**Hand-over note: loading a flatbed laser from sheet packs**

The customer cuts mild steel sheet on a flatbed laser. Two people now load every sheet and clear it by hand, so the laser waits. He wants a sheet loading stacker with a suction gantry at the laser's shuttle table. It should run unattended from one pack change to the next. We expect to build 25 a year.

**The work**
- Sheet 3000 x 1500 mm, up to 500 kg each.
- It holds 3000 kg of raw sheet and 3000 kg of cut sheet at once, on pallets 157 mm high or battens of 80 mm.
- Cut sheets come off with their parts still in the skeleton.
- Clearing the table and laying on a new sheet takes three minutes at most.

**The laser's table (fixed)**
- 3440 mm long, 1940 mm deep over its beams, with drive housings at the front.
- Slats 3 mm thick at 60 mm pitch run front to rear, tips 1010 mm above the floor. At the rear end nothing between them stands above 915 mm.
- The cart is 3400 x 1760 mm and leaves 3.6 m to the left.

**The place**
- 5.7 m wide, 5.6 m deep, 4.5 m high in every position, table included but with its cart home. An operator's panel may stand in front.
- The floor may be drilled. The stacker, without table and sheet, may weigh 6.5 t.
- A fork truck brings and takes packs from the rear. Its blades are 125 x 50 mm, 1200 mm apart on centres.
- The laser's fence and light curtains guard the rear; their signals come to us by plug.
- Supply is 400 V three-phase, 32 A, and air at 6 bar. The hall has fine metal dust.

**Safety**
- No sheet or lifting part may fall if power or air fails, or if one drive part breaks.
- A loaded pack must never move to where nothing carries it.

The designer's answer:

**Where the packs go**

A 500 kg sheet is 4.9 kN and about 14 mm thick. A 3000 kg pack is 29.4 kN but only 85 mm high, so height is cheap and floor is not. If raw pack, table and cut stack lie one behind the other, 1500 + 1940 + 1500 mm leave only 660 mm of the 5.6 m for frame, stops and drives, and a truck from the rear cannot reach the front pack. I stack them instead: table at 1010, cut sheet on a shelf at 1410, raw sheet on a shelf at 1890. Raw sheet must be on top, because the cups come from above.

The cups cannot hold loose parts, so cut sheets need something under them. I use a fork whose tines pass between the slats. Once a fork runs 1940 mm in and out on a lift behind the frame, it can carry the raw sheet too. A travelling bridge would repeat that axis, so the bridge is bolted down and the suction frame only rises and falls.

The cups lift the top sheet, the fork comes in under it, takes it over and lays it on the slats. After cutting, the fork lifts the sheet off the slats and carries it over the lower shelf. A comb there holds the sheet back while the tines withdraw.

**Cups and rams**

Six arms carry 24 cups of 120 mm. At 60 kPa below atmosphere and a 110 mm lip, each holds 570 N. Together that is 13.7 kN, 2.8 times the sheet. The rims lie 30 mm inside the sheet's ends and 45 mm inside its long edges. Separator magnets and a thickness gauge guard against picking two sheets.

One central mast would be simpler. But 1 kN of sticking at the outermost cup, 1410 mm out, would put 5.9 kN sideways on guide blocks 240 mm apart. Two rams 2370 mm apart turn most of that into vertical load. They are 80 x 80 x 10 box in S355, on size 30 rails, driven by one shaft so that they stay level.

With about 270 kg of head, the load is 770 kg, or 7.6 kN. The gear motor's 480 N m on a 37.5 mm pinion radius gives 12.8 kN at 163 mm/s. Two spring-applied rail clamps can hold 15.4 kN, twice that load, once their air is cut. Check valves slow the loss of vacuum when power fails.

**Tines between slats**

The tines are 12 mm S355 plate, so each has 22.5 mm to the slat on either side. They taper from 70 mm at the root to about 20 mm near the tip. The sheet's share is 288 N per tine at 1264 mm from the beam: 365 N m on 9.8 cm³, or 37 MPa. Sunk 20 mm below the slat tips, they still clear the table's rear end by 14 mm.

I put a tine in every third gap, 17 in all. A tine in each gap over the same width, 49 in all, would support small parts better, but at 9.5 kg each it adds 300 kg. The lift would then need 17.2 kN, and its motor gives 17.0.

The sheet alone puts 10.6 kN on each front block: 4.9 kN at 1736 mm from the rear blocks, with the front ones 400 mm ahead of them, shared by two sides. The fork's own weight brings it to about 14 kN. Hence long size 35 blocks. The servo's 100 N m on a 37.5 mm pinion radius gives about 2.7 kN at the racks. Accelerating 850 kg at 1 m/s² takes 0.85 kN.

**Lift and pack change**

Lift, fork and sheet come to about 1450 kg, or 14.2 kN. Screws would stand in the dust with over a metre of thread bare, so I hang the lift on two duplex 16B chains. A 3 kW gear motor gives 1450 N m on an 85.2 mm sprocket radius: 17.0 kN at 165 mm/s. Four spring-applied brakes on the size 45 rails hold 30.8 kN.

A truck cannot lift a pack off the lower shelf while the upper one covers it. Each shelf therefore rolls 1770 mm to the rear, onto tracks on the lift's arms. The arms are open at the back, so the truck drives in between them, and the lower comb leaves 168 mm for each 125 mm blade.

The worst case is a cut stack lying against the comb. Its centre is 1098 mm behind the front wheels on a 1600 mm wheelbase, so the rear wheels take 20.2 kN, about 23 kN with the shelf. Chains and gearbox should not carry that. Two locking bolts do, at about 16 kN each with the empty lift's weight, against 20 kN rated. A sheet left on the fork would make that 18.6 kN before any uneven share, so the controller must have the fork cleared first. Each arm is a 200 x 100 x 8 box in S355 and sees 14.6 kN m at its root, or 65 MPa without counting its knees.

A weighted pawl stands behind each shelf, and only a cam on the docked lift swings it down. A dock switch must also see the lift, and both bolts' end switches must have closed, before the safety relay gives that shelf's motors torque.

**Shelves that stay thin**

A plain plate as stiff as I need would be about 45 mm thick and weigh 2.1 t per shelf; two would use up most of the mass limit. I weld a 5 mm deck onto seven fish-belly ribs of 8 x 100 mm and a front tube. With half the pack on a batten at mid-span and a quarter on one 1050 mm to either side, the bending is about 17 kN m. Over the six ribs under the pack, each 24.5 cm³ with its strip of deck, that is about 115 MPa in S355. I expect about 7 mm of sag, and the racks stand 2 mm high to allow for it at the pinions.

The wheels run on 25 mm C45 axles: 11.6 kN at 25 mm from the side bar gives 190 MPa. The wheel's bearing sees the same load, about four fifths of the usual static rating for its size. Each side has its own worm gear motor, because a cross shaft would block the slot that the sheets pass. Rolling at 1.5% of 35 kN and accelerating 3580 kg at 0.15 m/s² need about 1.1 kN, and I count on 925 N from each motor.

**Building 25 a year**

At this number nothing pays for a mould or die. Plates are laser-cut, covers folded, tubes sawn and welded, wheels and axles turned, and the cups' arms cut from slotted aluminium extrusion. Welding distorts tubes, so every profile rail lies on a flat bar that is ground after its tube is welded and straightened. Shims ground at each fork block take up the difference in width between lift and fork. Motors, guides, racks, chains, bearings, cups and cabinet are bought.

The frame is two welded sides that stand beside the table and are joined by bolted ties. Then come shelves, lift with fork, bridge with rams, suction frame, covers, cabinet and console. Shaft couplings slide aside to free a motor.

The machine's cables leave the cabinet's roof, and those to the bridge and the lift's motor rise on the right. The console's leads run in a conduit along the floor. Three energy chains serve the suction frame, the lift and the fork. A 12 mm air main feeds the ejectors, and 8 mm hoses run to the cups.

**Check against the brief**

The higher upper shelf, the vacuum reservoir and the speed sensors called for below are not in the model that follows. They must be in before it is released for building.

- **Sheet and packs:** met by calculation for the sheet, for each raw pack and for each cut stack; missed in part for both at once on pallets. A full raw pack on a pallet is 242 mm high, under the 280 mm stops. The tines are 57 mm deep over the cut stack's rear edge, so a 285 mm comb would strip sheets only onto a stack lower than 228 mm. A 157 mm pallet leaves 71 mm of that, or 2.5 t. For 3 t the comb must stand higher than 157 + 85 + 57 = 299 mm. It stands 310 mm high, which leaves 1890 - 105 - 1410 - 310 = 65 mm under the upper shelf's ribs, less 7 mm of sag, for a 14 mm sheet on the fork. While the raw pack is changed, the fork stands fully in above the cut stack, tine tops at 1700 and 63 mm deep at the stack's rear edge. The controller therefore has any cut stack over 1700 - 63 - 1410 = 227 mm taken away first, so no more than 2.5 t of cut sheet on a pallet can stay while a full raw pack comes in. It also sends the fork in empty, because a sheet on it would meet the comb, whose top is at 1720. To keep 3 t there, the upper shelf must stand over 15 mm higher, with the fork's and cups' heights above it worked out again.
- **Parts in the skeleton:** missed for small loose parts, which can drop through the 168 mm between tines. They must stay tabbed, which the customer has yet to agree to.
- **Three minutes:** to be tested. Eight fork strokes take 47 s and the lift 15 s, before gripping and gauging.
- **Unattended:** to be tested from a full raw pack to its last sheet, with nobody stepping in.
- **Space:** met. 5122 of 5700 mm wide with the cart home, from the left rear stop button to the cabinet's cooler, 5050 of 5600 mm deep with the table's housings, 4048 of 4500 mm high with the rams up.
- **Mass:** to be weighed. I carry 6540 kg for stacker, table, sheets and pallet, which is what the assemblies add up to. About 5300 kg of it is the stacker alone, so the 6.5 t limit should hold.
- **Table:** met, with 22.5 mm beside each tine and 14 mm over the 915 mm rear end.
- **Truck:** to be settled with the customer. The blades fit, with 21 mm on either side. But a raw pack's centre lies 1040 mm from the rear face of the bar that carries the comb, so the truck needs long blades and must be rated for 3 t and the pallet at that distance.
- **Supply:** met for power. Motors 7.7 kW, cooler 0.5 and 24 V supply 0.24 make 8.4 kW, against 22 kVA at 32 A. Not shown for air: the ejectors' use, and the pressure left to release clamps and brakes, must be worked out.
- **Dust:** to be tested. Wheel bearings are sealed and the cabinet is IP54.
- **Lost power or air:** missed in part, and to be tested. Clamps and brakes close by springs and hold about twice their loads on paper; how long the vacuum lasts is open. The suction frame needs a vacuum reservoir on the cups' side of the check valves, sized from the leak measured on scaled sheet; its mass adds to the head's.
- **A broken drive part:** missed in part. A slack lift chain trips a switch that closes the brakes, but nothing senses a broken gear or coupling, so rams and lift still need a speed sensor on the moving side. How far each drops before its sensor trips and its brakes bite, and whether they stop it from that speed, has to be worked out first.
- **Rolling packs:** to be tested at each level. Pawl and dock switch hold a shelf back while the lift is away. If only the controller checked the bolts, one fault in it could roll a pack onto a lift that hangs in its chains. The bolts' end switches therefore also go to the safety relay, and no shelf motor gets torque before both have closed.
- **The laser's guards:** their signals reach the safety relay through a plug on the cabinet's roof. Whether they stop every axis is to be tested.
- **25 a year:** met by the choice of processes.

Some weak spots stay open. A bent slat can foul a tine, so the fork's drive needs a force limit that stops it. The axes share their room and rely on the controller to keep them apart; which of them the safety relay must also interlock has to be settled before release. With a full shelf out, the cut stack's centre is 813 mm behind the rear feet, and I don't rely on the frame's own weight against tipping: the four M20 anchors in each foot must be set before any pack is loaded.

design.py (build123d, millimetres) builds the pieces and their assembly, and ends with product, the parts list, where each made piece names the folder of its shop programs. Part 1 of 6:

FILE: design.py
"""Sheet loading stacker with suction gantry, for 3000 x 1500 sheet, standing over a laser cutter's shuttle table."""

import functools
import math
from contextlib import contextmanager

from build123d import *


def grid(us, vs):
    return [(u, v) for u in us for v in vs]


def row(first, pitch, count):
    return [first + k * pitch for k in range(count)]


def span(size, middle=0):
    return middle - size / 2, middle + size / 2


# ---------------------------------------------------------------- sizes
# Each assembly has a datum, *_AT, for a pair on the machine's right-hand side; its pieces are sized from there.
SHEET_X, SHEET_Y, SHEET_T = 3000, 1500, 3
SHEET_FRONT = 370  # a sheet has one place in plan: on the pack, under the cups, on the fork and on the table
PITCH = {3: 0.5, 4: 0.7, 5: 0.8, 6: 1, 8: 1.25, 10: 1.5, 12: 1.75, 16: 2, 18: 1, 20: 2.5, 25: 1.5}  # M18 x 1 for proximity switches, M25 x 1.5 for cable glands
CLEAR = {3: 3.4, 4: 4.5, 5: 5.5, 6: 6.6, 8: 9, 10: 11, 12: 13.5, 16: 17.5, 20: 22}
SWITCH_M, SWITCH_GAP, PLUG_WELD = 18, 2.5, 14  # every switch looks at its target from the side, so that a squeezed buffer cannot crush it
LEAD_IN, VENT = 0.5, 9  # the chamfer on a shaft's end; the holes that vent a welded tube

# Frame
INSIDE, HEIGHT = 1820, 2950  # half the clear width; top of the side beams
POST, POST_WALL, SPLICE = 120, 8, 430
COLUMN_X, COLUMN_Y, COLUMN_WALL, COLUMN_FRONT, COLUMN_TOP = 150, 200, 12, 2070, 2998
FOOT_X, FOOT_Y, SOLE_T = 370, 270, 25
FOOT_TOP = 2 * SOLE_T
POST_AT = (INSIDE + POST / 2, POST / 2, SPLICE)
COLUMN_AT = (INSIDE + COLUMN_X / 2, COLUMN_FRONT + COLUMN_Y / 2, 0)
BEAM_AT = (POST_AT[0], 0, HEIGHT - POST / 2)
FEET_AT = [(POST_AT[0] - 10, POST_AT[1], 0), (COLUMN_AT[0] - 10, COLUMN_AT[1], 0)]
JACKS, ANCHORS, SOLE_SCREWS = grid(span(310), span(220)), grid(span(310), span(110)), grid(span(310), [0])
SLEEVE, SLEEVE_WALL, SLEEVE_L = 100, 12, 360
SPLICE_Z = (-135, -22, 22, 135)
TIE, TIE_WALL, TIE_Y, TIE_PLATE_T = 80, 5, -30, 20
TIE_HOLES = grid((45, 90), (-45, 75))
LOW_TIE_Z, TOP_TIE_Z, REAR_TIE_Y = 695, 2890, 2215
EARTH_Z = 560  # the frame's earthing screw
STAY, STAY_Y, DUCT_W, DUCT_D, DUCT_Y = 80, 730, 360, 70, (1180, 1275)  # the ducts on the right and on the left
STAY_HOLES, DUCT_SLOTS, DUCT_TIES = grid([0], (80, 180)), grid(span(110), row(285, 190, 3)), grid([50], row(260, 50, 8))

# Shelves and their supports
DECK_Z = {"lower": 1410, "upper": 1890}
DECK_X, DECK_FRONT, DECK_Y, DECK_T = 3380, 150, 1800, 5
SHELF_TRAVEL = 1770
RIB, RIB_WALL, RIB_PITCH, RIBS = 50, 4, 250, 7
RIB_T, RIB_H = 8, 100  # fish-belly ribs behind the front one: 3000 kg sag the deck by 7
SIDE_BAR_X, SIDE_BAR_T, SIDE_BAR_H = 1620, 25, 100
SIDE_RAIL_W, SIDE_RAIL_H, SIDE_RAIL_TOP = 80, 180, 55
LEDGE_W, LEDGE_T, SUPPORT_FRONT, SUPPORT_REAR = 175, 15, 20, 2320
LEDGE_Z = SIDE_RAIL_TOP - SIDE_RAIL_H  # its underside, from the deck
TRACK_X, TRACK_W, TRACK_H = 1670, 25, 12
TRACK_TOP = LEDGE_Z + LEDGE_T + TRACK_H
SLOPE_FOOT, SLOPE_T = 72, 6
WHEEL_D, WHEEL_FLANGE, WHEEL_W, WHEEL_TREAD, WHEEL_Y = 80, 96, 44, 30, (250, 1850)
WHEEL_Z = TRACK_TOP + WHEEL_D / 2
BEARING_BORE, BEARING_D, BEARING_W = 25, 52, 20.6  # double-row ball bearing 3205-2RS C3
WHEEL_SEAT_DEPTH, WHEEL_BORE, AXLE_COLLAR = 32, 45, 32
AXLE_SHOULDER = TRACK_X + WHEEL_W / 2 - WHEEL_SEAT_DEPTH - SIDE_BAR_X  # from the axle's inner end
CIRCLIP_D, CIRCLIP_T, GROOVE_W, AXLE_L = 23.9, 1.2, 1.5, 66  # DIN 471 for a 25 shaft
DOG_Y, DOG_T, DOG_X, DOG_Z, DOG_FOOT = 330, 20, 1720, -75, -92
COMB_Y, COMB_BAR, COMB_T, COMB_H, COMB_ROD, COMB_RODS = 2110, 50, 12, 245, 12, 54
COMB_WALL, COMB_SPINE, COMB_HOLES = 8, (-40, -6), grid(row(-1500, 600, 6), [-20])
UPPER_ROD_X = (90, 750, 930, *row(1290, 60, 6))  # on each side of the middle
LOWER_COMB_H, BLADE_X, BLADE_GAP = 310, 600, 160  # the comb strips a sheet off the tines, 57 deep, onto 3000 kg on a pallet: 299
SHELF_SHAFT_Y, SHELF_SHAFT_D, SHELF_BEARING_X, SHELF_TEETH = 1950, 25, 1700, 50  # each side of a shelf has a gear motor and a short shaft
SHELF_RACK_HOLES = row(400, 345, 5)
SHELF_MOTOR_HOLES = grid(span(100), (-50, 20))
STOP_AT, MAGNET_AT, MAGNET_HOLES = (-1195, 395, 0), (-1648, 1335, 0), grid([-18], span(190))
MAGNET_AT_PACK = (-1548, 1300)  # a second pair of holes sets the magnet as the side stop for a pack of 3000 sheet
PACK_STOP_X, PACK_STOP_W, PACK_STOP_T, PACK_STOP_H = row(-810, 810, 3), 50, 20, 280  # a pack is set down against these
REAR_MAGNET_AT, REAR_MAGNET_HOLES = (-260, SHEET_FRONT + SHEET_Y, 0), grid(span(190), [25])
# At each level a pawl stands behind the shelf's right side bar. Only the lift, with its tracks in line, swings it down
PAWL_AT, PAWL_T, PAWL_BORE, PAWL_PIN, PAWL_PIN_D, PAWL_PIN_FIT, PAWL_PIN_L = (1695, 2300, -155), 15, 16, (5, -55), 12, 11.97, 55  # on the lug's face, from the deck
PAWL_PLAY, PAWL_OPEN, PAWL_SWING, PAWL_LUG_T, DOCK_SWITCH = 0.5, 28, 36.8, 20, (-70, -80)
SIDE_BAR_END = PAWL_AT[1] - 20

# Bought guides, bearings and racks, by their catalogue sizes
MODULE, RACK_W, RACK_PITCH_LINE, RACK_HOLE = 3, 30, 26, 10
TOOTH = math.pi * MODULE
PILLOW = {25: (36.5, 140, 105, 38, 15, 12), 40: (49.2, 184, 137, 54, 18, 16), 50: (57.2, 206, 159, 60, 21, 16)}  # UCP: height, length, holes, width, foot, screw
RAIL = {30: (28, 26, 8, 14, 12, 80), 35: (34, 29, 8, 14, 12, 80), 45: (45, 38, 12, 20, 17, 105)}  # width, height, screw, counterbore, its depth, pitch
BLOCK = {"HGH30": (30, 60, 97, 45, 40, 40, 8, 11), "HGW35": (35, 100, 138, 48, 82, 62, 10, 16), "HGW45": (45, 120, 139, 60, 100, 80, 12, 22)}  # rail, width, length, height, holes across and along, screw, its depth
SEAT_STOCK = 0.5
RAIL_SEAT = {30: (30, 6 - SEAT_STOCK), 35: (50, 8 - SEAT_STOCK), 45: (60, 10 - SEAT_STOCK)}  # width, thickness: each rail lies on a bar, which is ground once its tube is welded and straightened
SHELF_SHAFT_Z = LEDGE_Z - PILLOW[25][0]
SHELF_PITCH_Z = SHELF_SHAFT_Z + MODULE * SHELF_TEETH / 2 + 2  # the racks stand high by what a full shelf sags
SMALL_BUFFER, LARGE_BUFFER = (25, 20, 8), (50, 40, 10)  # diameter, height, stud
SHELF_BUFFER = (40, 40, 8)  # a pair stops a full shelf from full speed
COUPLING = {25: (50, 80, 6), 40: (70, 165, 8), 50: (90, 190, 10)}  # by bore: diameter, length, screw
SHAFT_GAP = 3  # between the two shafts in a coupling, which slides aside to free the motor
SHELF_MOTOR_X, SHELF_STUB = INSIDE + SIDE_RAIL_W + 62, 112

# Bridge: sized from the rams' line, at the top of its beams
BRIDGE_AT = (0, 1230, 3215)
BRIDGE_HALF, CHANNEL_H, CHANNEL_W, CHANNEL_T, BRIDGE_GAP = 1790, 250, 120, 8, 380
BRIDGE_END_AT = (BRIDGE_HALF, BRIDGE_AT[1], HEIGHT)
BRIDGE_BASE_T, BRIDGE_END_T, BRIDGE_END_Y = 15, 20, 660
BRIDGE_HOLES = grid([POST_AT[0] - BRIDGE_HALF], (-380, -210, 210, 375))
RAM_SHAFT_Y, RAM_SHAFT_D, RAM_TEETH, RAM_BEARING_X = -50, 40, 25, (540, 985)
CROSS_T, RISER_T = 20, 10
RAM_SHAFT_Z = CROSS_T + RISER_T + PILLOW[40][0]
RAM_STUB = 272
RAM_SHAFT_X = (RAM_STUB + SHAFT_GAP, 1130)
RAM_MOTOR_Z, RAM_MOTOR_HOLES = -35, grid(span(130), (-130, 50))
BEARER, BEARER_WALL = 40, 5  # carries the fascia

# Rams
RAM_AT = (1185, BRIDGE_AT[1], BRIDGE_AT[2])
RAM, RAM_WALL, RAM_Z = 80, 10, (-558, 705)
RAM_DOWN, RAM_UP = 580, 120
RAM_RAIL_Z, RAM_BLOCK_Z, RAIL_CLAMP_Z = (-445, 610), (-275, -35), -155
RAIL_CLAMP_W, RAIL_CLAMP_L = 100, 140
GUIDE_W, GUIDE_T, GUIDE_Z = 70, 20, (-340, 15)
GUIDE_Y = -RAM / 2 - RAIL_SEAT[30][1] - BLOCK["HGH30"][3]  # its face toward the blocks
GUIDE_HOLES = grid(span(40), [z + e for z in (*RAM_BLOCK_Z, RAIL_CLAMP_Z) for e in span(40)])
YOKE_T, YOKE_HOLES = 15, grid(span(44), [-324])
SEAT_T, HOUSING_BASE_T, CHEEK_T = 20, 15, 12
HOUSING_HOLES = grid(span(90), [-265]) + grid(span(140), [-185])
DOWEL_D, HOUSING_DOWELS = 10, grid(span(156), [-228])  # reamed through housing and seat once the pinion's mesh is set
RACK_SPACER_T, RAM_RACK_HOLES = 15, row(-80, 180, 5)
RAM_PITCH_Y = RAM_SHAFT_Y + MODULE * RAM_TEETH / 2
RAM_RACK_SCREWS = grid([RAM_PITCH_Y + RACK_PITCH_LINE - RACK_HOLE], RAM_RACK_HOLES)
RAM_STOP_L, RAM_STOP_T, RAM_STOP_HOLES = 75, 10, grid(span(32), [45])
RAM_STOP_Z = (GUIDE_Z[0] - SMALL_BUFFER[1] - RAM_UP, GUIDE_Z[1] + SMALL_BUFFER[1] + RAM_DOWN)
RAM_FOOT_T, RAM_FOOT_HOLES, RAM_SIDE_HOLES = 15, grid(span(164), (-190, -70, 190)), grid([0], (-490, -400))
RAM_SWITCHES = grid([0], (105, 165))

# Suction frame: sized from the underside of the long profiles
LONG, LONG_X, LONG_Y, ARM, ARM_Y = 80, (-1550, 1450), span(480), 50, (-800, 625)  # the arms end in front of the pack stops and the rear magnet, so that the cups reach down to the deck
ADAPTER_T = 12
HEAD_AT = (0, RAM_AT[1], RAM_AT[2] + RAM_Z[0] - RAM_FOOT_T - ADAPTER_T - LONG)
SLOT_W, SLOT_LIP, SLOT_ROOM, SLOT_DEPTH, SLOT_PITCH = 8.2, 4.3, 18, 13, 40  # slot 8 for M8 T-nuts
ARMS = [(-1350, -1), (-875, 1), (-305, -1), (185, 1), (770, 1), (1350, 1)]  # set along the slots to the sheet formats: place, side of its cups
ARM_HOLES = [y + math.copysign(SLOT_PITCH / 2, y) for y in LONG_Y]
ADAPTER_HOLES = grid(span(260), [y - math.copysign(SLOT_PITCH / 2, y) for y in LONG_Y])
CUP_Y, CUP_D, CUP_OFFSET, CUP_Z, BRACKET_Z, BRACKET_T = (-755, -210, 240, 535), 120, 60, -230, -100, 5  # the rims lie 45 inside a sheet's long edges, and 30 inside its ends
FEELER_ARMS, FEELER_Y, FEELER_LAG = (1, 4), 110, 5  # two feelers tell that the head has landed
EJECTOR_X = (-650, -60, 510)
CHAIN_X, CHAIN_Y, CHAIN_W, CHAIN_H, CHAIN_TOP = (-590, -365), 375, 70, 50, 435  # energy chain, from the bridge's datum
CHAIN_ENDS = (-105, HEAD_AT[2] - BRIDGE_AT[2] + 15)
JUNCTION_PLATE_T = 6
JUNCTION_AT = (-890, BRIDGE_AT[1] + BRIDGE_GAP / 2 + CHANNEL_W + JUNCTION_PLATE_T, 2900)
JUNCTION_HOLES, JUNCTION_LID_HOLES, JUNCTION_GLANDS, JUNCTION_TOP = grid(span(170), span(180)), grid(span(216), span(226)), grid((-50, 0, 50, -95), [45]), 125
BOARD_X, BOARD_Y, BOARD_T, BOARD_HOLES = 170, 100, 1.6, grid(row(-80, 80, 3), span(90))

# Lift: behind the columns
LIFT_DOWN, LIFT_UP = 20, 1250
LIFT_AT = (COLUMN_AT[0], COLUMN_FRONT + COLUMN_Y + RAIL_SEAT[45][1] + BLOCK["HGW45"][3], 970)  # front of the upright, middle of the arm
UPRIGHT_T, UPRIGHT_X, UPRIGHT_Z, LIFT_BLOCK_Z = 25, (-155, 195), (-380, 360), (-290, 270)
BRAKE_Z, BRAKE_HOLES, BRAKE_PORT = (-195, -25), grid(span(100), (-180, -135)), (-28, -158)
LIFT_ARM_W, LIFT_ARM_H, LIFT_ARM_WALL, LIFT_ARM_END, LIFT_TRACK_END = 100, 200, 8, 2550, 1370
LIFT_RAIL_Z = (560, 2600)
LIFT_STOP_Z = (LIFT_AT[2] + UPRIGHT_Z[0] - LIFT_DOWN - LARGE_BUFFER[1], LIFT_AT[2] + UPRIGHT_Z[1] + LIFT_UP + LARGE_BUFFER[1])
LIFT_STOP_T, LIFT_STOP_W, LIFT_STOP_Y, LIFT_LEDGE_T = 25, 110, 182, 20
LIFT_TRACK_TOP = LIFT_ARM_H / 2 + LIFT_LEDGE_T + TRACK_H
LIFT_LEVEL = {level: z + TRACK_TOP - LIFT_AT[2] - LIFT_TRACK_TOP for level, z in DECK_Z.items()}  # where its tracks line up with a shelf's
BOLT_AT, BOLT_D, BOLT_STROKE, BOLT_AXIS_X = (INSIDE, LIFT_AT[1] - 8, 1420), 30, 30, -38  # on the column's inner face, at the bolt's tip
BOLT_HOLES, BOLT_FLANGE, BOLT_FLANGE_T = grid((-187, -97), span(94)), ((-212, -72), span(130)), 12
SWITCH_BRACKET_T, SWITCH_REACH, LIFT_SWITCH_X, LIFT_SWITCH_Y = 8, 48, 35, 225
ROLLER_PITCH, SPROCKET_TEETH, ROLLER_CHAIN_W, ROLLER_CHAIN_H = 25.4, 21, 68, 21  # duplex chain 16B-2 to ISO 606, over its pins
SPROCKET_R = ROLLER_PITCH / 2 / math.sin(math.pi / SPROCKET_TEETH)
HEAD_PLATE_T, LIFT_SHAFT_D, LIFT_BEARING_X = 20, 50, 1915
SPROCKET_AT = (2030, 2180, COLUMN_TOP + HEAD_PLATE_T + PILLOW[50][0])
CHAIN_LINKS, ROLLER_GAP, TOOTH_ROW = 236, 9.5, 16  # between two rollers; from the chain's middle to a row
CHAIN_CENTRES = (CHAIN_LINKS - SPROCKET_TEETH) / 2 * ROLLER_PITCH
IDLER_AT = (SPROCKET_AT[0], SPROCKET_AT[1], SPROCKET_AT[2] - CHAIN_CENTRES)
TENSION_T, TENSION_HOLES = 20, grid((-20, 35), span(280))
ANCHOR_AT = (SPROCKET_AT[0], LIFT_AT[1], LIFT_AT[2])
ANCHOR_W, ANCHOR_H, ANCHOR_HOLES, CLAMP_HOLES = 110, 120, grid(span(50), span(80)), grid(span(90), (-45, 0, 45))
CLAMP_T, CHAIN_PIN_D, CHAIN_PIN_L, CHAIN_PIN_FIT = 15, 8, 35, 7.97
CHAIN_PINS = grid(span(2 * TOOTH_ROW), row(-1.5 * ROLLER_PITCH, ROLLER_PITCH, 4))  # pressed into the clamp, they stand between the rollers
ANCHOR_BED = round(SPROCKET_AT[1] + SPROCKET_R + ROLLER_CHAIN_H / 2 - LIFT_AT[1] + 0.1, 1)
ANCHOR_FRONT, ANCHOR_SLOT = ANCHOR_BED - ROLLER_CHAIN_H - 0.2, ROLLER_CHAIN_W + 2
GUARD_X, GUARD_Y, GUARD_Z, GUARD_T = (17, 182), (-102, 122), (215, 860), 2  # round each idler, from the column's middle
GUARD_HOLES, REAR_STOP_AT = grid([40], (260, 815)), (10, 780)
CHAIN_SWITCH_AT, CHAIN_SWITCH_HOLES = (INSIDE + COLUMN_X, COLUMN_AT[1], 950), grid([0], span(86))
LOOP_R, LIFT_LOOP_X, LIFT_LOOP_TOPS, LIFT_LOOP_Z, LOOP_PLATE_T = 110, 2135, (1900, 1320), 1160, 10  # the lift's energy chain hangs between column and upright
LIFT_MOTOR_X, LIFT_STUB, LIFT_MOTOR_PLATE_T, LIFT_MOTOR_HOLES = -430, 220, 20, grid(span(160), (-85, 130))
CAP_AT = (INSIDE, 2160, COLUMN_TOP)
CAP_X, CAP_Y, CAP_Z, CAP_T = 255, 320, (-10, 217), 2
CAP_HOLES = grid((30, 125), [HEAD_PLATE_T / 2])

# Fork: sized from the front of its beam, at the top of the tines
TABLE_Z, SLAT_PITCH = 1010, 60
FORK_AT = (0, LIFT_AT[1] + UPRIGHT_T + SMALL_BUFFER[1], TABLE_Z)
FORK_BEAM, TINE_T, TINE_H, TINE_L, TINE_TIP = 120, 12, 70, 2045, 20
TINE_X, TINE_HOLES = row(-24 * SLAT_PITCH, 3 * SLAT_PITCH, 17), grid((22, 98), [-TINE_H / 2])
CARRIAGE_T, CARRIAGE_L, FORK_BLOCK_Y, FORK_RAIL_Z = 20, 545, (72, 472), 5  # 500 kg on the tines put 14 kN on each front block
SHIM_T = 2  # ground to suit at each block, the shims take up what the two weldments differ in width
ARM_FACE = LIFT_AT[0] - LIFT_ARM_W / 2
FORK_RAIL_X = ARM_FACE - RAIL_SEAT[35][1]
CARRIAGE_X = FORK_RAIL_X - BLOCK["HGW35"][3] - SHIM_T - CARRIAGE_T
FORK_TRAVEL = LIFT_ARM_END - UPRIGHT_T - 2 * SMALL_BUFFER[1] - CARRIAGE_L
FORK_RAIL_Y, FORK_RACK_HOLES = (-5, 2490), row(170, 325, 7)
FORK_SHAFT, FORK_SHAFT_D, FORK_TEETH, FORK_STUB = (190, -66.5), 25, 25, 115
SHOULDER_W, SHOULDER_H, RAIL_GROOVE = 6, 4, RAIL[35][0] + 0.05  # each fork rail lies between two ground shoulders, which carry its side load
FORK_PITCH_Z = FORK_SHAFT[1] - MODULE * FORK_TEETH / 2
FORK_RACK_SCREWS = grid(FORK_RACK_HOLES, [FORK_PITCH_Z - RACK_PITCH_LINE + RACK_HOLE])
FLANGE_HOLES, SERVO_HOLES, FORK_EARTH_HOLE = grid(span(99), [0]), grid(span(80), span(80)), (150, -150)
FORK_BUFFER = (CARRIAGE_X + CARRIAGE_T / 2 - LIFT_AT[0], -10)
CARRIAGE_LOW = -TINE_H - FORK_BEAM - 10
FORK_LOOP_X, FORK_LOOP_ENDS, FORK_LOOP_Y = 1700, (1355, 400), 255  # the fork's energy chain rolls in a trough under the right arm
TROUGH_W, TROUGH_T, TROUGH_Y, TROUGH_HANGER_Y = 80, 2, (235, 1375), (620, 1260)
TROUGH_Z = CARRIAGE_LOW - CHAIN_H - 2 * LOOP_R

# Covers
COVER_AT = (INSIDE + POST, 0, SPLICE)
COVER_W, COVER_Y, COVER_R, COVER_T, COVER_SEAM, TRAY_T = 150, (30, 800), 60, 1.5, 1325, 2
LOWER_COVER_Y = (COVER_Y[0], 165)  # under the upper shelf the covers only clad the posts: the cart leaves the frame behind the left one
COVER_TOP = HEIGHT - SPLICE
TRAY_HOLES = grid([POST / 2], (170, COVER_SEAM - 170, COVER_SEAM + 170, 2270)) + grid((400, 720), [COVER_TOP - POST / 2])
TRAY_RIB_HOLES = grid([595], row(1545, 385, 3))
SHELL_SCREWS = {"lower": (100, COVER_SEAM - 100), "upper": (COVER_SEAM + 100, COVER_TOP - 100)}
FASCIA_Y, FASCIA_Z, FASCIA_T = (660, 800), (2995, 3110), 2
FASCIA_L = INSIDE + POST - 3
FASCIA_HOLES = row(43.5, 370, 6)
FASCIA_AT = (0, FASCIA_Y[0], FASCIA_Z[1])

# Shuttle table: sized from its middle, on the floor. It is the laser's, which stands to the left; the laser's chain, which draws the cart in and holds it
# against its stops, and the drives in the two housings are left off
TABLE_AT = (0, 1120, 0)
TABLE_LEG, TABLE_LEG_X, TABLE_BEAM_Y, TABLE_BEAM_Z, TABLE_BEAM_L = 100, (-1245, 1355), 920, (490, 790), 3440
TABLE_RAIL_Z, HANGER_X, TABLE_FOOT_T, TABLE_GLAND_Z = 300, row(-495, 550, 3), 10, 420
CART_L, CART_Y, CART_W, CART_Z = 3400, 1760, 60, (795, 915)
CART_TRAVEL, CART_STOP_T, CART_BUFFER = 3600, 12, (-790, 855)
ROLLER_X, ROLLER_D, ROLLER_Z = (-1410, -1035, -180, 1030, 1400), 56, 826
SLATS, SLAT_T, SLAT_H, SLAT_TOOTH, HOLDER_SLOTS, HOLDER_DROP = 52, 3, 120, 40, 13, 45
HOUSING_W, HOUSING_D, HOUSING_H, HOUSING_T = 530, 295, 630, 3
DRIVE_PLATE_HOLES = grid((-1665, -1590), (820, 890))

# Gauge, cabinet and console
GAUGE_AT, GAUGE_Z, GAUGE_HOLES = (-INSIDE - STAY / 2, 920, DECK_Z["upper"] + SIDE_RAIL_TOP), 420, grid((-85, 200), span(80))
AIR_BOX_AT, AIR_BOX_HOLES = (-INSIDE, 2185, 2520), grid(span(80), span(500))
TABLE_BOX_AT, TABLE_BOX_HOLES = (POST_AT[0], POST, 940), grid([0], span(330))
CABINET_AT, CABINET_X, CABINET_Y, CABINET_Z, PLINTH = (2140, 860, 0), 595, 1200, 1750, 330
BACK_PLATE_X, BACK_PLATE_T, BACK_PLATE_HOLES = 25, 5, grid((90, 1110), (420, 1660))
DRIVE_Y, DRIVE_Z, DIN_Z, DIN_HOLES = row(200, 200, 5), 1380, (650, 950), (150, 600, 1050)
RAIL_DEVICES = {"Terminal strip": (0, [330]), "Circuit breaker": (0, row(680, 60, 6)), "Cooler breaker": (0, [1030]), "Controller": (1, [310]), "Power supply": (1, [520]), "Fuse module": (1, [600]), "Safety relay": (1, [680]), "Contactor": (1, (780, 840))}  # rail, places along it
COOLER_AT, COOLER_HOLES = (CABINET_X + 30, 345, 1050), grid(span(330), span(510))
MOTOR_GLANDS, SIGNAL_GLANDS, MAINS_GLAND, EARTH_GLANDS = grid([180], DRIVE_Y), grid([330], row(150, 150, 4)) + [(270, 450)], (330, 1050), grid([270], (900, 1100))
SAFETY_GLANDS = grid([330], (750, 900))
GLANDS, GLAND_M, GLAND_H = MOTOR_GLANDS + SIGNAL_GLANDS + SAFETY_GLANDS + EARTH_GLANDS + [MAINS_GLAND], 25, 30
EARTH_STUDS = [(500, 60, PLINTH + 20), (CABINET_X + 10, 50, 450), (CABINET_X + 10, CABINET_Y - 50, 450)]  # on the body and the two doors
SOCKET_AT, SOCKET_HOLES = (385, 345), grid([0], span(130))
PLUG_AT = (CABINET_AT[0] + MAINS_GLAND[0], 2500, 36)
CONSOLE_AT, CONSOLE_TURN, CONSOLE_LEAN = (-1222, -760, 0), 22, 22
CONSOLE_W, CONSOLE_D, CONSOLE_H, DESK_W, DESK_H, CONSOLE_T, CONSOLE_BASE_T = 296, 190, 920, 324, 80, 2, 4
CONDUIT_D, CONDUIT_HOLE, CONSOLE_HOLE = 32, (300, PLINTH + 40), (60, 60)
CONSOLE_DOOR_HOLES = grid(span(240), (130, 430, 730))
SCREEN_AT, SCREEN, STOP_BUTTON_AT, RESET_AT, LOCK_AT = (30, 98), (236, 166), (-124, 105), (-90, 790), (-80, 775)  # the reset button, in the back
DESK_RAIL_W, DESK_RAIL_T, DESK_SCREW_Y = 10, 6, span(174, CONSOLE_D / 2)
HANDLE_W, HANDLE_OUT, HANDLE_D, HANDLE_R = 200, 70, 14, 28
CASTOR_AT, CASTOR_D, CASTOR_W, CASTOR_HUB, CASTOR_HUB_D, CASTOR_BORE = (180, -295, 30), 60, 14, 18, 20, 10.3

S235, S355, DC01, C45, ALUMINIUM = "mild steel S235", "structural steel S355", "steel DC01", "steel C45", "aluminium 6063-T6"
GREY, DARK, WHITE, RED, LIGHT, MOTOR = "#54555f paint", "#26272b paint", "#eceeee paint", "#c4161a paint", "#c9cbc5 paint", "#7f8a98 paint"
BRIGHT, BLACK, ZINC, BLACKENED, RUBBER = "steel", "black plastic", "zinc steel", "blackened steel", "black rubber"


# ---------------------------------------------------------------- sketches and features
# A sketch across "x" is in (y, z), across "y" in (x, z), across "z" in (x, y).
WAY = {"x": (1, 0, 0), "y": (0, 1, 0), "z": (0, 0, 1)}
ACROSS = {"x": Plane.YZ, "y": Plane.XZ, "z": Plane.XY}
CUT = Mode.SUBTRACT


def spot(axis, along, point):
    return {"x": (along, *point), "y": (point[0], along, point[1]), "z": (*point, along)}[axis]


def shifted(points, by):
    return [(u + by[0], v + by[1]) for u, v in points]


def polygon(*points, r=0):
    face = Face(Wire.make_polygon([(*p, 0) for p in points]))
    return face.fillet_2d(r, face.vertices()) if r else face


def rect(us, vs, r=0):
    (u0, u1), (v0, v1) = sorted(us), sorted(vs)
    return polygon((u0, v0), (u1, v0), (u1, v1), (u0, v1), r=r)


def discs(d, points=((0, 0),)):
    return [Face(Wire.make_circle(d / 2, Plane((u, v, 0)))) for u, v in points]


def slots(d, length, points):
    return [rect(span(length, u), span(d, v), d / 2 - 0.3) for u, v in points]


def hexagon(flats):
    return polygon(*[(flats / math.sqrt(3) * math.cos(k * math.pi / 3), flats / math.sqrt(3) * math.sin(k * math.pi / 3)) for k in range(6)])


def strip(points, t, radii):
    """Section of a bent sheet: one face runs through the points, the metal lies to its left; radii are the inner ones."""
    points = [Vector(*p) for p in points]
    ways = [(b - a).normalized() for a, b in zip(points, points[1:])]
    lefts = [Vector(-w.Y, w.X) for w in ways]
    radii = radii if isinstance(radii, tuple) else (radii,) * (len(points) - 2)
    edges = [Edge.make_line(points[k], points[k] + lefts[k] * t) for k in (0, -1)]
    for offset in (0, t):
        at = points[0] + lefts[0] * offset
        for k, r in enumerate(radii):
            turn = math.copysign(1, ways[k].cross(ways[k + 1]).Z)
            outer = r + t * (turn > 0)
            centre = points[k + 1] - ways[k] * outer * math.tan(math.radians(ways[k].get_angle(ways[k + 1])) / 2) + lefts[k] * outer * turn
            arc = [centre - n.normalized() * (outer * turn - offset) for n in (lefts[k], lefts[k] + lefts[k + 1], lefts[k + 1])]
            edges += [Edge.make_line(at, arc[0]), Edge.make_three_point_arc(*arc)]
            at = arc[2]
        edges.append(Edge.make_line(at, points[-1] + lefts[-1] * offset))
    return Face(Wire.combine(edges)[0])


def slab(axis, ends, sketch, mode=Mode.ADD):
    """Extrudes the sketch along the axis, from end to end."""
    plane = Plane(spot(axis, min(ends), (0, 0)), ACROSS[axis].x_dir, ACROSS[axis].z_dir)
    extrude(Sketch([plane * face for face in (sketch if isinstance(sketch, list) else [sketch])]), amount=abs(ends[1] - ends[0]), dir=WAY[axis], mode=mode)


def block(xs, ys, zs, mode=Mode.ADD):
    slab("z", zs, rect(xs, ys), mode)


def rod(axis, ends, d, points=((0, 0),)):
    slab(axis, ends, discs(d, points))


def holes(axis, ends, d, points=((0, 0),)):
    slab(axis, ends, discs(d, points), CUT)


def box_tube(axis, ends, us, vs, wall):
    """Square or rectangular hollow section, EN 10210: corners of 1.5 walls."""
    inside = rect((min(us) + wall, max(us) - wall), (min(vs) + wall, max(vs) - wall), wall / 2)
    slab(axis, ends, Face(rect(us, vs, 1.5 * wall).outer_wire(), [inside.outer_wire()]))


def blind_taps(axis, ends, m, points):
    """Tapped from the first end to the second; the core hole runs three pitches on and ends in the drill's point."""
    core, depth = m - PITCH[m], abs(ends[1] - ends[0])
    floor = depth + 3 * PITCH[m]
    section = polygon((0, 0), (m / 2, 0), (m / 2, depth), (core / 2, depth), (core / 2, floor), (0, floor + 0.3 * core))
    for point in points:
        plane = Plane(spot(axis, ends[0], point), z_dir=Vector(WAY[axis]) * (ends[1] - ends[0]))
        revolve(plane * (Plane.XZ * section), Axis(plane.origin, plane.z_dir), mode=CUT)


def turned(*profile, mode=Mode.ADD):
    """Revolves a profile of (radius, z) about Z."""
    revolve(Plane.XZ * polygon(*profile), Axis.Z, mode=mode)


def shaft_bar(ends, d):
    """Ground bar along X, with a lead-in at each end."""
    first, last, r = min(ends), max(ends), d / 2
    revolve(polygon((first, 0), (first, r - LEAD_IN), (first + LEAD_IN, r), (last - LEAD_IN, r), (last, r - LEAD_IN), (last, 0)), Axis.X)


def gear_outline(teeth, toward):
    """Involute teeth, 20 degrees, with 0.2 of backlash; one tooth points at the angle toward."""
    pitch, angle = MODULE * teeth / 2, math.radians(20)
    base = pitch * math.cos(angle)
    involute = lambda r: math.tan(a := math.acos(min(base / r, 1))) - a
    flank = [(r, (TOOTH / 2 - 0.2) / 2 / pitch + involute(pitch) - involute(r)) for r in (pitch + MODULE * k for k in (-1.25, -0.6, 0, 0.5, 1))]
    tooth = [(r, -a) for r, a in flank] + flank[::-1]
    return polygon(*[(r * math.cos(b := math.radians(toward) + 2 * math.pi * k / teeth + a), r * math.sin(b)) for k in range(teeth) for r, a in tooth])


def rack_outline(first, last):
    """Points (along, from the pitch line toward the tips) of a rack that has a gap at 0."""
    slope, points = math.tan(math.radians(20)), []
    for k in range(first, last):
        points += [((k + 0.5) * TOOTH + e * (TOOTH / 4 - h * slope), h) for e, h in ((-1, -1.25 * MODULE), (-1, MODULE), (1, MODULE), (1, -1.25 * MODULE))]
    return [(first * TOOTH, -RACK_PITCH_LINE), (first * TOOTH, -1.25 * MODULE), *points, (last * TOOTH, -1.25 * MODULE), (last * TOOTH, -RACK_PITCH_LINE)]


def rail_holes(size, ends):
    length, pitch = ends[1] - ends[0], RAIL[size][5]
    count = int((length - 50) // pitch) + 1
    return row(ends[0] + (length - (count - 1) * pitch) / 2, pitch, count)


def centre_of(points):
    return tuple(sum(values) / len(points) for values in zip(*points))


def nut_pad(axis, ends, m, points, rim):
    """A tapped plate that is plug-welded behind a tube's wall."""
    slab(axis, ends, rect(*[(min(values) - rim, max(values) + rim) for values in zip(*points)], 3))
    holes(axis, ends, m, points)


def block_holes(kind):
    return grid(span(BLOCK[kind][4]), span(BLOCK[kind][5]))


def rail_seat(size, ends):
    """Along Z, its back on y = 0."""
    w, t = RAIL_SEAT[size]
    block(span(w), (0, t), ends)
    holes("y", (0, t), RAIL[size][2], grid([0], rail_holes(size, ends)))


def pillow_holes(bore, x=0, y=0):
    return grid([x], span(PILLOW[bore][2], y))


# ---------------------------------------------------------------- the list of pieces
PIECES, BUILDERS = {}, {}


def listed(**entry):
    def enter(function):
        name = function.__name__[5:].replace("_", " ").capitalize()
        PIECES[name], BUILDERS[name] = entry if "bought" in entry else {"folder": function.__name__[5:], **entry}, function
        return function
    return enter


def made(material, finish, **more):
    return listed(material=material, finish=finish, **more)


def bought(what, finish, grams, material="steel", **more):
    return listed(bought=what, finish=finish, grams=grams, material=material, **more)


def thread(axis, ends, m, points=((0, 0),), male=False):
    return [{"male": male, "d": m, "pitch": PITCH[m], "from": list(spot(axis, ends[0], p)), "to": list(spot(axis, ends[1], p))} for p in points]


def other_hand(piece):
    add(mirror(piece, Plane.YZ, mode=Mode.PRIVATE))


# ---------------------------------------------------------------- frame
@made(S235, GREY)
def make_sole_plate():
    with BuildPart() as part:
        slab("z", (0, SOLE_T), rect(span(FOOT_X), span(FOOT_Y), 15))
        holes("z", (0, SOLE_T), CLEAR[20], ANCHORS)  # for M20 floor anchors
        holes("z", (0, SOLE_T), 16, SOLE_SCREWS)
    return part.part


@made(S235, GREY, threads=thread("z", (0, SOLE_T), 20, JACKS))
def make_foot_plate():
    with BuildPart() as part:
        slab("z", (0, SOLE_T), rect(span(FOOT_X), span(FOOT_Y), 15))
        holes("z", (0, SOLE_T), CLEAR[20], ANCHORS)
        holes("z", (0, SOLE_T), CLEAR[16], SOLE_SCREWS)
        holes("z", (0, SOLE_T), 20, JACKS)
        holes("z", (0, SOLE_T), 40)  # vents the tube
    return part.part


def splice_holes(heights):
    holes("y", (-POST / 2, POST_WALL - POST / 2), CLEAR[12], grid([-2], heights))
    holes("x", (-POST / 2, POST_WALL - POST / 2), CLEAR[12], grid([-2], heights))


@made(S235, GREY)
def make_leg_right():
    with BuildPart() as part:
        box_tube("z", (FOOT_TOP - SPLICE, 0), span(POST), span(POST), POST_WALL)
        splice_holes(SPLICE_Z[:2])
    return part.part


@made(S235, GREY)
def make_leg_left():
    with BuildPart() as part:
        other_hand(make_leg_right())
    return part.part


@made(S235, ZINC)
def make_splice_sleeve():
    with BuildPart() as part:
        box_tube("z", span(SLEEVE_L), span(SLEEVE), span(SLEEVE), SLEEVE_WALL)
        for axis in "xy":
            holes(axis, (-SLEEVE / 2, SLEEVE_WALL - SLEEVE / 2), 12, grid([0], SPLICE_Z))
    return part.part


POST_TIE_HOLES = shifted(TIE_HOLES, (-POST / 2, LOW_TIE_Z - SPLICE))
BEAM_HOLES = [(0, BRIDGE_AT[1] + y) for _, y in BRIDGE_HOLES]


@made(S235, GREY)
def make_post_right():
    half, top = POST / 2, HEIGHT - SPLICE
    with BuildPart() as part:
        box_tube("z", (0, top), span(POST), span(POST), POST_WALL)
        slab("x", span(POST), polygon((-half, top), (half, top - POST), (half, top)), CUT)
        splice_holes(SPLICE_Z[2:])
        holes("x", (-half, POST_WALL - half), CLEAR[12], POST_TIE_HOLES)
        holes("x", (-half, POST_WALL - half), PLUG_WELD, [centre_of(POST_TIE_HOLES)])
        holes("x", (half - POST_WALL, half), 8, shifted(TRAY_HOLES[:4], (-half, 0)))
        holes("y", (half - POST_WALL, half), 8, shifted(TABLE_BOX_HOLES, (0, TABLE_BOX_AT[2] - SPLICE)))
        holes("x", (-half, POST_WALL - half), VENT, [(5, top - 110)])
    return part.part


@made(S235, GREY)
def make_post_left():
    with BuildPart() as part:
        other_hand(make_post_right())
    return part.part


@made(S235, GREY)
def make_top_beam_right():
    half = POST / 2
    with BuildPart() as part:
        box_tube("y", (0, COLUMN_FRONT), span(POST), span(POST), POST_WALL)
        slab("x", span(POST), polygon((0, half), (0, -half), (POST, -half)), CUT)
        holes("z", (half - POST_WALL, half), CLEAR[16], BEAM_HOLES)
        holes("z", (half - POST_WALL, half), PLUG_WELD, [centre_of(BEAM_HOLES[:2]), centre_of(BEAM_HOLES[2:])])
        holes("x", (half - POST_WALL, half), 8, [(y, 0) for y, _ in TRAY_HOLES[4:]])
        holes("x", (-half, POST_WALL - half), VENT, [(65, 25), (170, -25)])
    return part.part


@made(S235, GREY)
def make_top_beam_left():
    with BuildPart() as part:
        other_hand(make_top_beam_right())
    return part.part


@made(S235, GREY)
def make_post_nut_pad():
    with BuildPart() as part:
        nut_pad("x", (POST_WALL - POST / 2, POST_WALL - POST / 2 + 12), 12, POST_TIE_HOLES, 17)
    return part.part


@made(S235, GREY)
def make_beam_nut_pad():
    with BuildPart() as part:
        nut_pad("z", (POST / 2 - POST_WALL - 20, POST / 2 - POST_WALL), 16, BEAM_HOLES, 25)
    return part.part


@made(S235, GREY)
def make_column_right():
    x, y = COLUMN_X / 2, COLUMN_Y / 2
    with BuildPart() as part:
        box_tube("z", (FOOT_TOP, COLUMN_TOP), span(COLUMN_X), span(COLUMN_Y), COLUMN_WALL)
        holes("x", (-x, COLUMN_WALL - x), 12, [(REAR_TIE_Y - u - COLUMN_AT[1], z + v) for z in (LOW_TIE_Z, TOP_TIE_Z) for u, v in TIE_HOLES])
        holes("x", (x - COLUMN_WALL, x), 12, shifted(TENSION_HOLES, (IDLER_AT[1] - COLUMN_AT[1], IDLER_AT[2])))
        holes("y", (y - COLUMN_WALL, y), 12, grid([0], rail_holes(45, LIFT_RAIL_Z)))
        holes("x", (-x, COLUMN_WALL - x), 12, shifted(BOLT_HOLES, (BOLT_AT[1] - COLUMN_AT[1], BOLT_AT[2])))
        holes("y", (-y, COLUMN_WALL - y), 8, [(0, EARTH_Z)])
        holes("y", (-y, COLUMN_WALL - y), 6, GUARD_HOLES)
        holes("x", (x - COLUMN_WALL, x), 5, shifted(CHAIN_SWITCH_HOLES, (0, CHAIN_SWITCH_AT[2])))
    return part.part


@made(S235, GREY)
def make_column_left():
    with BuildPart() as part:
        other_hand(make_column_right())
        holes("x", (COLUMN_X / 2 - COLUMN_WALL, COLUMN_X / 2), 8, shifted(AIR_BOX_HOLES, (AIR_BOX_AT[1] - COLUMN_AT[1], AIR_BOX_AT[2])))
    return part.part


@made(S235, GREY)
def make_lift_rail_seat():
    with BuildPart() as part:
        rail_seat(45, LIFT_RAIL_Z)
    return part.part


@made(S235, GREY)
def make_head_plate():
    y = CAP_Y / 2 - CAP_T
    with BuildPart() as part:
        slab("z", (0, HEAD_PLATE_T), rect((0, COLUMN_X + 2), (-y, y)))
        holes("z", (0, HEAD_PLATE_T), 16, pillow_holes(50, LIFT_BEARING_X - INSIDE, SPROCKET_AT[1] - CAP_AT[1]))
        for side in (-1, 1):
            blind_taps("y", (side * y, side * (y - 12)), 6, CAP_HOLES)
    return part.part


@made(S235, GREY)
def make_lift_stop():
    with BuildPart() as part:
        slab("z", (0, LIFT_STOP_T), rect(span(LIFT_STOP_W), (COLUMN_Y / 2, LIFT_SWITCH_Y + 15)))
        holes("z", (0, LIFT_STOP_T), LARGE_BUFFER[2], [(0, LIFT_STOP_Y)])
    return part.part


@made(S235, GREY, threads=thread("y", (0, SWITCH_BRACKET_T), SWITCH_M, [(0, SWITCH_REACH)]))
def make_switch_bracket():
    with BuildPart() as part:
        slab("y", (0, SWITCH_BRACKET_T), rect(span(40), (0, SWITCH_REACH + 20)))
        holes("y", (0, SWITCH_BRACKET_T), SWITCH_M, [(0, SWITCH_REACH)])
    return part.part


@made(S235, GREY)
def make_bolt_seat():
    (_, rear), (low, _) = BOLT_FLANGE
    with BuildPart() as part:
        slab("x", (-20, 0), rect((rear - 60, rear), (low - 30, low)))
    return part.part


@made(S235, GREY)
def make_tie():
    with BuildPart() as part:
        box_tube("x", span(2 * (INSIDE - TIE_PLATE_T)), span(TIE, TIE_Y), span(TIE), TIE_WALL)
    return part.part


@made(S235, GREY)
def make_tie_plate():
    front = TIE_Y - TIE / 2
    with BuildPart() as part:
        slab("x", (0, TIE_PLATE_T), polygon((front, -45), (15, -45), (30, -68), (115, -68), (115, 98), (25, 98), (5, 45), (front, 45), r=5))
        holes("x", (0, TIE_PLATE_T), CLEAR[12], TIE_HOLES)
    return part.part


@made(S235, GREY)
def make_tie_gusset():
    rear = TIE_Y + TIE / 2
    with BuildPart() as part:
        slab("z", (22, 32), polygon((0, rear), (0, 140), (-100, 140), (-110, 90), (-230, rear)))
    return part.part


@made(S235, GREY)
def make_tie_doubler():
    with BuildPart() as part:
        slab("z", (32, TIE / 2), rect((-85, 0), (TIE_Y + TIE / 2, 135)))
    return part.part


@made(S355, GREY)
def make_lift_motor_plate():
    with BuildPart() as part:
        slab("z", (0, LIFT_MOTOR_PLATE_T), rect(span(240), (-120, 165), 10))
        holes("z", (0, LIFT_MOTOR_PLATE_T), CLEAR[16], LIFT_MOTOR_HOLES)
    return part.part


@made(S235, GREY)
def make_stay():
    with BuildPart() as part:
        box_tube("z", (0, HEIGHT - POST - GAUGE_AT[2]), span(STAY), span(POST), 4)
        holes("y", (-POST / 2, 4 - POST / 2), 5, STAY_HOLES)
    return part.part


@made(S235, DARK)
def make_cable_duct():
    with BuildPart() as part:
        slab("z", (0, HEIGHT - POST - GAUGE_AT[2]), strip([(DUCT_D, DUCT_W / 2), (0, DUCT_W / 2), (0, -DUCT_W / 2), (DUCT_D, -DUCT_W / 2)], 3, 3))
        slab("x", (0, 3), [rect(span(24, y), span(70, z), 8) for y, z in DUCT_SLOTS], CUT)
        holes("y", span(DUCT_W), 14, DUCT_TIES)  # for cable ties
    return part.part


@made(S235, GREY)
def make_gauge_post():
    with BuildPart() as part:
        box_tube("z", (0, GAUGE_Z), span(STAY), span(STAY), 4)
    return part.part


@made(S235, DARK)
def make_gauge_plate():
    with BuildPart() as part:
        slab("z", (0, 12), rect((-115, 235), span(130), 8))
        holes("z", (0, 12), CLEAR[8], GAUGE_HOLES)
    return part.part


# ---------------------------------------------------------------- shelf supports, from the post's inner face at deck height
@made(S235, GREY)
def make_side_rail():
    with BuildPart() as part:
        box_tube("y", (POST, COLUMN_FRONT), (0, SIDE_RAIL_W), (LEDGE_Z, SIDE_RAIL_TOP), 5)
    return part.part


SHELF_SWITCHES = grid([DOG_X - INSIDE], (DOG_Y + DOG_T / 2, DOG_Y + DOG_T / 2 + SHELF_TRAVEL))


@made(S355, GREY, threads=thread("z", (LEDGE_Z, LEDGE_Z + LEDGE_T), SWITCH_M, SHELF_SWITCHES))
def make_support_plate():
    z = LEDGE_Z, LEDGE_Z + LEDGE_T
    with BuildPart() as part:
        slab("z", z, rect((-LEDGE_W, 0), (SUPPORT_FRONT, SUPPORT_REAR)))
        holes("z", z, 12, pillow_holes(25, SHELF_BEARING_X - INSIDE, SHELF_SHAFT_Y))
        holes("z", z, SWITCH_M, SHELF_SWITCHES)
    return part.part


@made(S235, GREY)
def make_support_slope():
    foot, top = Vector(-SLOPE_FOOT, LEDGE_Z + LEDGE_T), Vector(0, SIDE_RAIL_TOP - 8)
    out = (top - foot).normalized().rotate(Axis.Z, 90) * SLOPE_T
    with BuildPart() as part:
        slab("y", (SUPPORT_FRONT, COLUMN_FRONT + 30), polygon(*[(p.X, p.Y) for p in (foot, top, top + out, foot + out)]))
    return part.part


@made(S235, GREY)
def make_support_gusset():
    with BuildPart() as part:
        slab("y", span(10), polygon((0, 0), (-130, 0), (-130, -15), (-60, -70), (-15, -160), (0, -160)))
    return part.part


@made(S355, GREY)
def make_shelf_track():
    with BuildPart() as part:
        slab("y", (DECK_FRONT, SUPPORT_REAR), rect(span(TRACK_W), (-TRACK_H, 0)))
    return part.part


@made(S235, GREY)
def make_track_end():
    with BuildPart() as part:
        slab("y", (DECK_FRONT, DECK_FRONT + TRACK_H), rect(span(TRACK_W), (0, 50)))
    return part.part


@made(S235, GREY)
def make_buffer_stand():
    with BuildPart() as part:
        slab("y", (0, DOG_T), rect(span(SHELF_BUFFER[0]), (LEDGE_Z + LEDGE_T - DOG_Z, SHELF_BUFFER[0] / 2)))
        holes("y", (0, DOG_T), SHELF_BUFFER[2])
    return part.part


@made(S235, GREY)
def make_motor_hanger():
    with BuildPart() as part:
        slab("x", (0, 10), rect(span(140), (-70, 130), 10))
        slab("x", (0, 10), rect(span(52), (-110, 26), 25), CUT)
        holes("x", (0, 10), CLEAR[8], SHELF_MOTOR_HOLES)
    return part.part


PAWL_EDGE, PAWL_CEILING = INSIDE - LEDGE_W - PAWL_AT[0], LEDGE_Z - PAWL_AT[2]  # the support plate's edge and underside, from the pivot
PAWL_Y = (-PAWL_PLAY - PAWL_T, -PAWL_PLAY)


@made(S355, GREY, threads=thread("y", (0, PAWL_LUG_T), SWITCH_M, [DOCK_SWITCH]))
def make_pawl_lug():
    with BuildPart() as part:
        slab("y", (0, PAWL_LUG_T), polygon((-90, PAWL_CEILING), (30, PAWL_CEILING), (30, -20), (-20, -30), (-45, -100), (-90, -100)))
        holes("y", (0, PAWL_LUG_T), 12)
        holes("y", (0, PAWL_LUG_T), SWITCH_M, [DOCK_SWITCH])
    return part.part


@made(S355, ZINC)
def make_shelf_pawl():
    """Its tail is the weight that keeps the tooth up."""
    with BuildPart() as part:
        slab("y", PAWL_Y, polygon((-73, 70), (PAWL_EDGE, 70), (PAWL_EDGE, 22), (15, 18), (90, -30), (90, -75), (-12, -75), (-24, -20), (-73, 5)))
        holes("y", PAWL_Y, PAWL_BORE)
        holes("y", PAWL_Y, PAWL_PIN_FIT, [PAWL_PIN])
    return part.part


@bought("hardened dowel pin ISO 8734 12 x 55", BRIGHT, 49)
def make_pawl_pin():
    with BuildPart() as part:
        rod("y", (PAWL_Y[0], PAWL_Y[0] + PAWL_PIN_L), PAWL_PIN_D, [PAWL_PIN])
    return part.part


@bought("shoulder screw ISO 7379 16 x 16, M12", BLACKENED, 75, threads=thread("z", (0, -18), 12, male=True))
def make_pawl_screw():
    r, top = PAWL_BORE / 2 - 0.03, PAWL_T + 2 * PAWL_PLAY
    with BuildPart() as part:
        turned((0, -18), (6, -18), (6, 0), (r, 0), (r, top), (12, top), (12, top + 11), (0, top + 11))
        slab("z", (top + 5, top + 11), hexagon(8), CUT)
    return part.part


# ---------------------------------------------------------------- shelves, from the top of the deck
SHELF_RACK_SCREWS = grid(SHELF_RACK_HOLES, [SHELF_PITCH_Z + RACK_PITCH_LINE - RACK_HOLE])


@made(S235, GREY)
def make_deck():
    with BuildPart() as part:
        slab("z", (-DECK_T, 0), rect(span(DECK_X), (DECK_FRONT, DECK_FRONT + DECK_Y), 5))
        holes("z", (-DECK_T, 0), CLEAR[8], [STOP_AT[:2]] + shifted(MAGNET_HOLES, MAGNET_AT) + shifted(MAGNET_HOLES, MAGNET_AT_PACK) + shifted(REAR_MAGNET_HOLES, REAR_MAGNET_AT))
    return part.part

@made(S235, GREY)
def make_deck_apron():
    with BuildPart() as part:
        slab("z", (-DECK_T, 3 - DECK_T), rect(span(2 * (SIDE_BAR_X + SIDE_BAR_T)), (DECK_FRONT + DECK_Y, COMB_Y - COMB_T - 2)))  # catches cut parts in front of the lower comb
    return part.part


@made(S235, GREY)
def make_shelf_corner():
    inner, outer = -25, DECK_X / 2 - SIDE_BAR_X
    with BuildPart() as part:
        slab("y", (-6, 0), polygon((inner, 0), (outer, 0), (outer, -20), (SIDE_BAR_T, -20), (SIDE_BAR_T, -DECK_T - RIB), (inner, -DECK_T - RIB), r=3))
    return part.part


@made(S355, DARK)
def make_pack_stop():
    with BuildPart() as part:
        slab("x", span(PACK_STOP_W), polygon((0, 0), (PACK_STOP_T, 0), (PACK_STOP_T, PACK_STOP_H), (0, PACK_STOP_H - PACK_STOP_T)))
    return part.part


RIB_Y = row(DECK_FRONT + RIB / 2, RIB_PITCH, RIBS + 1)


@made(S355, GREY)
def make_pack_stop_web():
    with BuildPart() as part:
        slab("x", span(RIB_T), rect((RIB_Y[-2] + RIB_T / 2, RIB_Y[-1] - RIB_T / 2), (-DECK_T - 60, -DECK_T)))  # under each stop
    return part.part


@made(S355, GREY)
def make_front_rib():
    with BuildPart() as part:
        box_tube("x", span(2 * SIDE_BAR_X), span(RIB), (-RIB, 0), RIB_WALL)
    return part.part


@made(S355, GREY)
def make_shelf_rib():
    half = [(SIDE_BAR_X, 0), (SIDE_BAR_X, -RIB), (SIDE_BAR_X - RACK_W - 15, -RIB), (1200, -RIB_H)]
    with BuildPart() as part:
        slab("y", span(RIB_T), polygon(*half, *[(-x, z) for x, z in half[::-1]]))
    return part.part


@made(S355, GREY)
def make_side_bar():
    top, low, x = -DECK_T, -DECK_T - SIDE_BAR_H, (0, SIDE_BAR_T)
    with BuildPart() as part:
        slab("x", x, polygon((DECK_FRONT, top), (DECK_FRONT, top - RIB), (DECK_FRONT + 60, low), (SIDE_BAR_END, low), (SIDE_BAR_END, low + 30), (COMB_Y + COMB_BAR, 10 - COMB_BAR), (COMB_Y, 10 - COMB_BAR), (COMB_Y, top)))
        holes("x", x, BEARING_BORE, grid(WHEEL_Y, [WHEEL_Z]))
        holes("x", x, 8, SHELF_RACK_SCREWS)
    return part.part


@made(S235, GREY)
def make_shelf_dog():
    inner, r = SIDE_BAR_X + SIDE_BAR_T - DOG_X, SHELF_BUFFER[0] / 2
    with BuildPart() as part:
        slab("y", (0, DOG_T), polygon((inner, -DECK_T), (inner, DOG_FOOT), (r, DOG_FOOT), (r, DOG_Z + r), (DECK_X / 2 - 3 - DOG_X, -DECK_T)))
    return part.part


@made(S235, RED)
def make_comb_bar():
    with BuildPart() as part:
        box_tube("x", span(DECK_X), (0, COMB_BAR), (10 - COMB_BAR, 10), COMB_WALL)
        holes("y", (0, COMB_WALL), 8, COMB_HOLES)
    return part.part


@made(S235, RED)
def make_comb_horn():
    with BuildPart() as part:
        slab("x", (0, 8), polygon((-5, -45), (60, -45), (150, 45), (150, 75), (115, 75), (50, 15), (-5, 15), r=4))
    return part.part


def comb(rods, height):
    low, root = COMB_SPINE
    teeth = [(x + u, v) for x in sorted(rods) for u, v in ((-COMB_ROD / 2, root), (-COMB_ROD / 2, height), (COMB_ROD / 2, height), (COMB_ROD / 2, root))]
    slab("y", (-COMB_T, 0), polygon((teeth[0][0], low), *teeth[1:-1], (teeth[-1][0], low)))
    slab("y", (-COMB_T, 0), slots(9, 16, COMB_HOLES), CUT)


@made(S355, DARK)
def make_comb():
    with BuildPart() as part:
        comb([side * x for side in (-1, 1) for x in UPPER_ROD_X], COMB_H)
    return part.part


@made(S355, DARK)
def make_lower_comb():
    with BuildPart() as part:
        comb([x for x in row(-(COMB_RODS - 1) * SLAT_PITCH / 2, SLAT_PITCH, COMB_RODS) if abs(abs(x) - BLADE_X) > BLADE_GAP / 2], LOWER_COMB_H)
    return part.part


WHEEL_OUTSIDE = [(WHEEL_FLANGE / 2, 0), (WHEEL_FLANGE / 2, 5), (WHEEL_D / 2, (WHEEL_W - WHEEL_TREAD) / 2), (WHEEL_D / 2, (WHEEL_W + WHEEL_TREAD) / 2), (WHEEL_FLANGE / 2, WHEEL_W - 5), (WHEEL_FLANGE / 2, WHEEL_W)]
WHEEL_SEAT = BEARING_D - 0.02  # N7, for a loaded outer ring that turns; the bearing's C3 play allows for it
WHEEL_INSIDE = [(WHEEL_SEAT / 2 + 1, WHEEL_W), (WHEEL_SEAT / 2, WHEEL_W - 1), (WHEEL_SEAT / 2, WHEEL_W - WHEEL_SEAT_DEPTH), (WHEEL_BORE / 2, WHEEL_W - WHEEL_SEAT_DEPTH), (WHEEL_BORE / 2, 0)]


@made(C45, BLACKENED)
def make_shelf_wheel():
    with BuildPart() as part:
        turned(*WHEEL_OUTSIDE, *WHEEL_INSIDE)
    return part.part


AXLE_PRESS = BEARING_BORE + 0.06  # u6 in a reamed H7 hole
AXLE_GROOVE = AXLE_SHOULDER + BEARING_W + 0.1


@made(C45, BRIGHT)
def make_wheel_axle():
    r = BEARING_BORE / 2
    with BuildPart() as part:
        turned((0, 0), (AXLE_PRESS / 2 - 1, 0), (AXLE_PRESS / 2, 1), (AXLE_PRESS / 2, SIDE_BAR_T), (AXLE_COLLAR / 2, SIDE_BAR_T), (AXLE_COLLAR / 2, AXLE_SHOULDER),
               (r, AXLE_SHOULDER), (r, AXLE_L - 1), (r - 1, AXLE_L), (0, AXLE_L))
        turned((CIRCLIP_D / 2, AXLE_GROOVE), (r, AXLE_GROOVE), (r, AXLE_GROOVE + GROOVE_W), (CIRCLIP_D / 2, AXLE_GROOVE + GROOVE_W), mode=CUT)
    return part.part


@bought("double-row ball bearing 3205-2RS C3", BRIGHT, 110)
def make_wheel_bearing_outer():
    with BuildPart() as part:
        turned((19.05, 0), (BEARING_D / 2, 0), (BEARING_D / 2, BEARING_W), (19.05, BEARING_W))
    return part.part
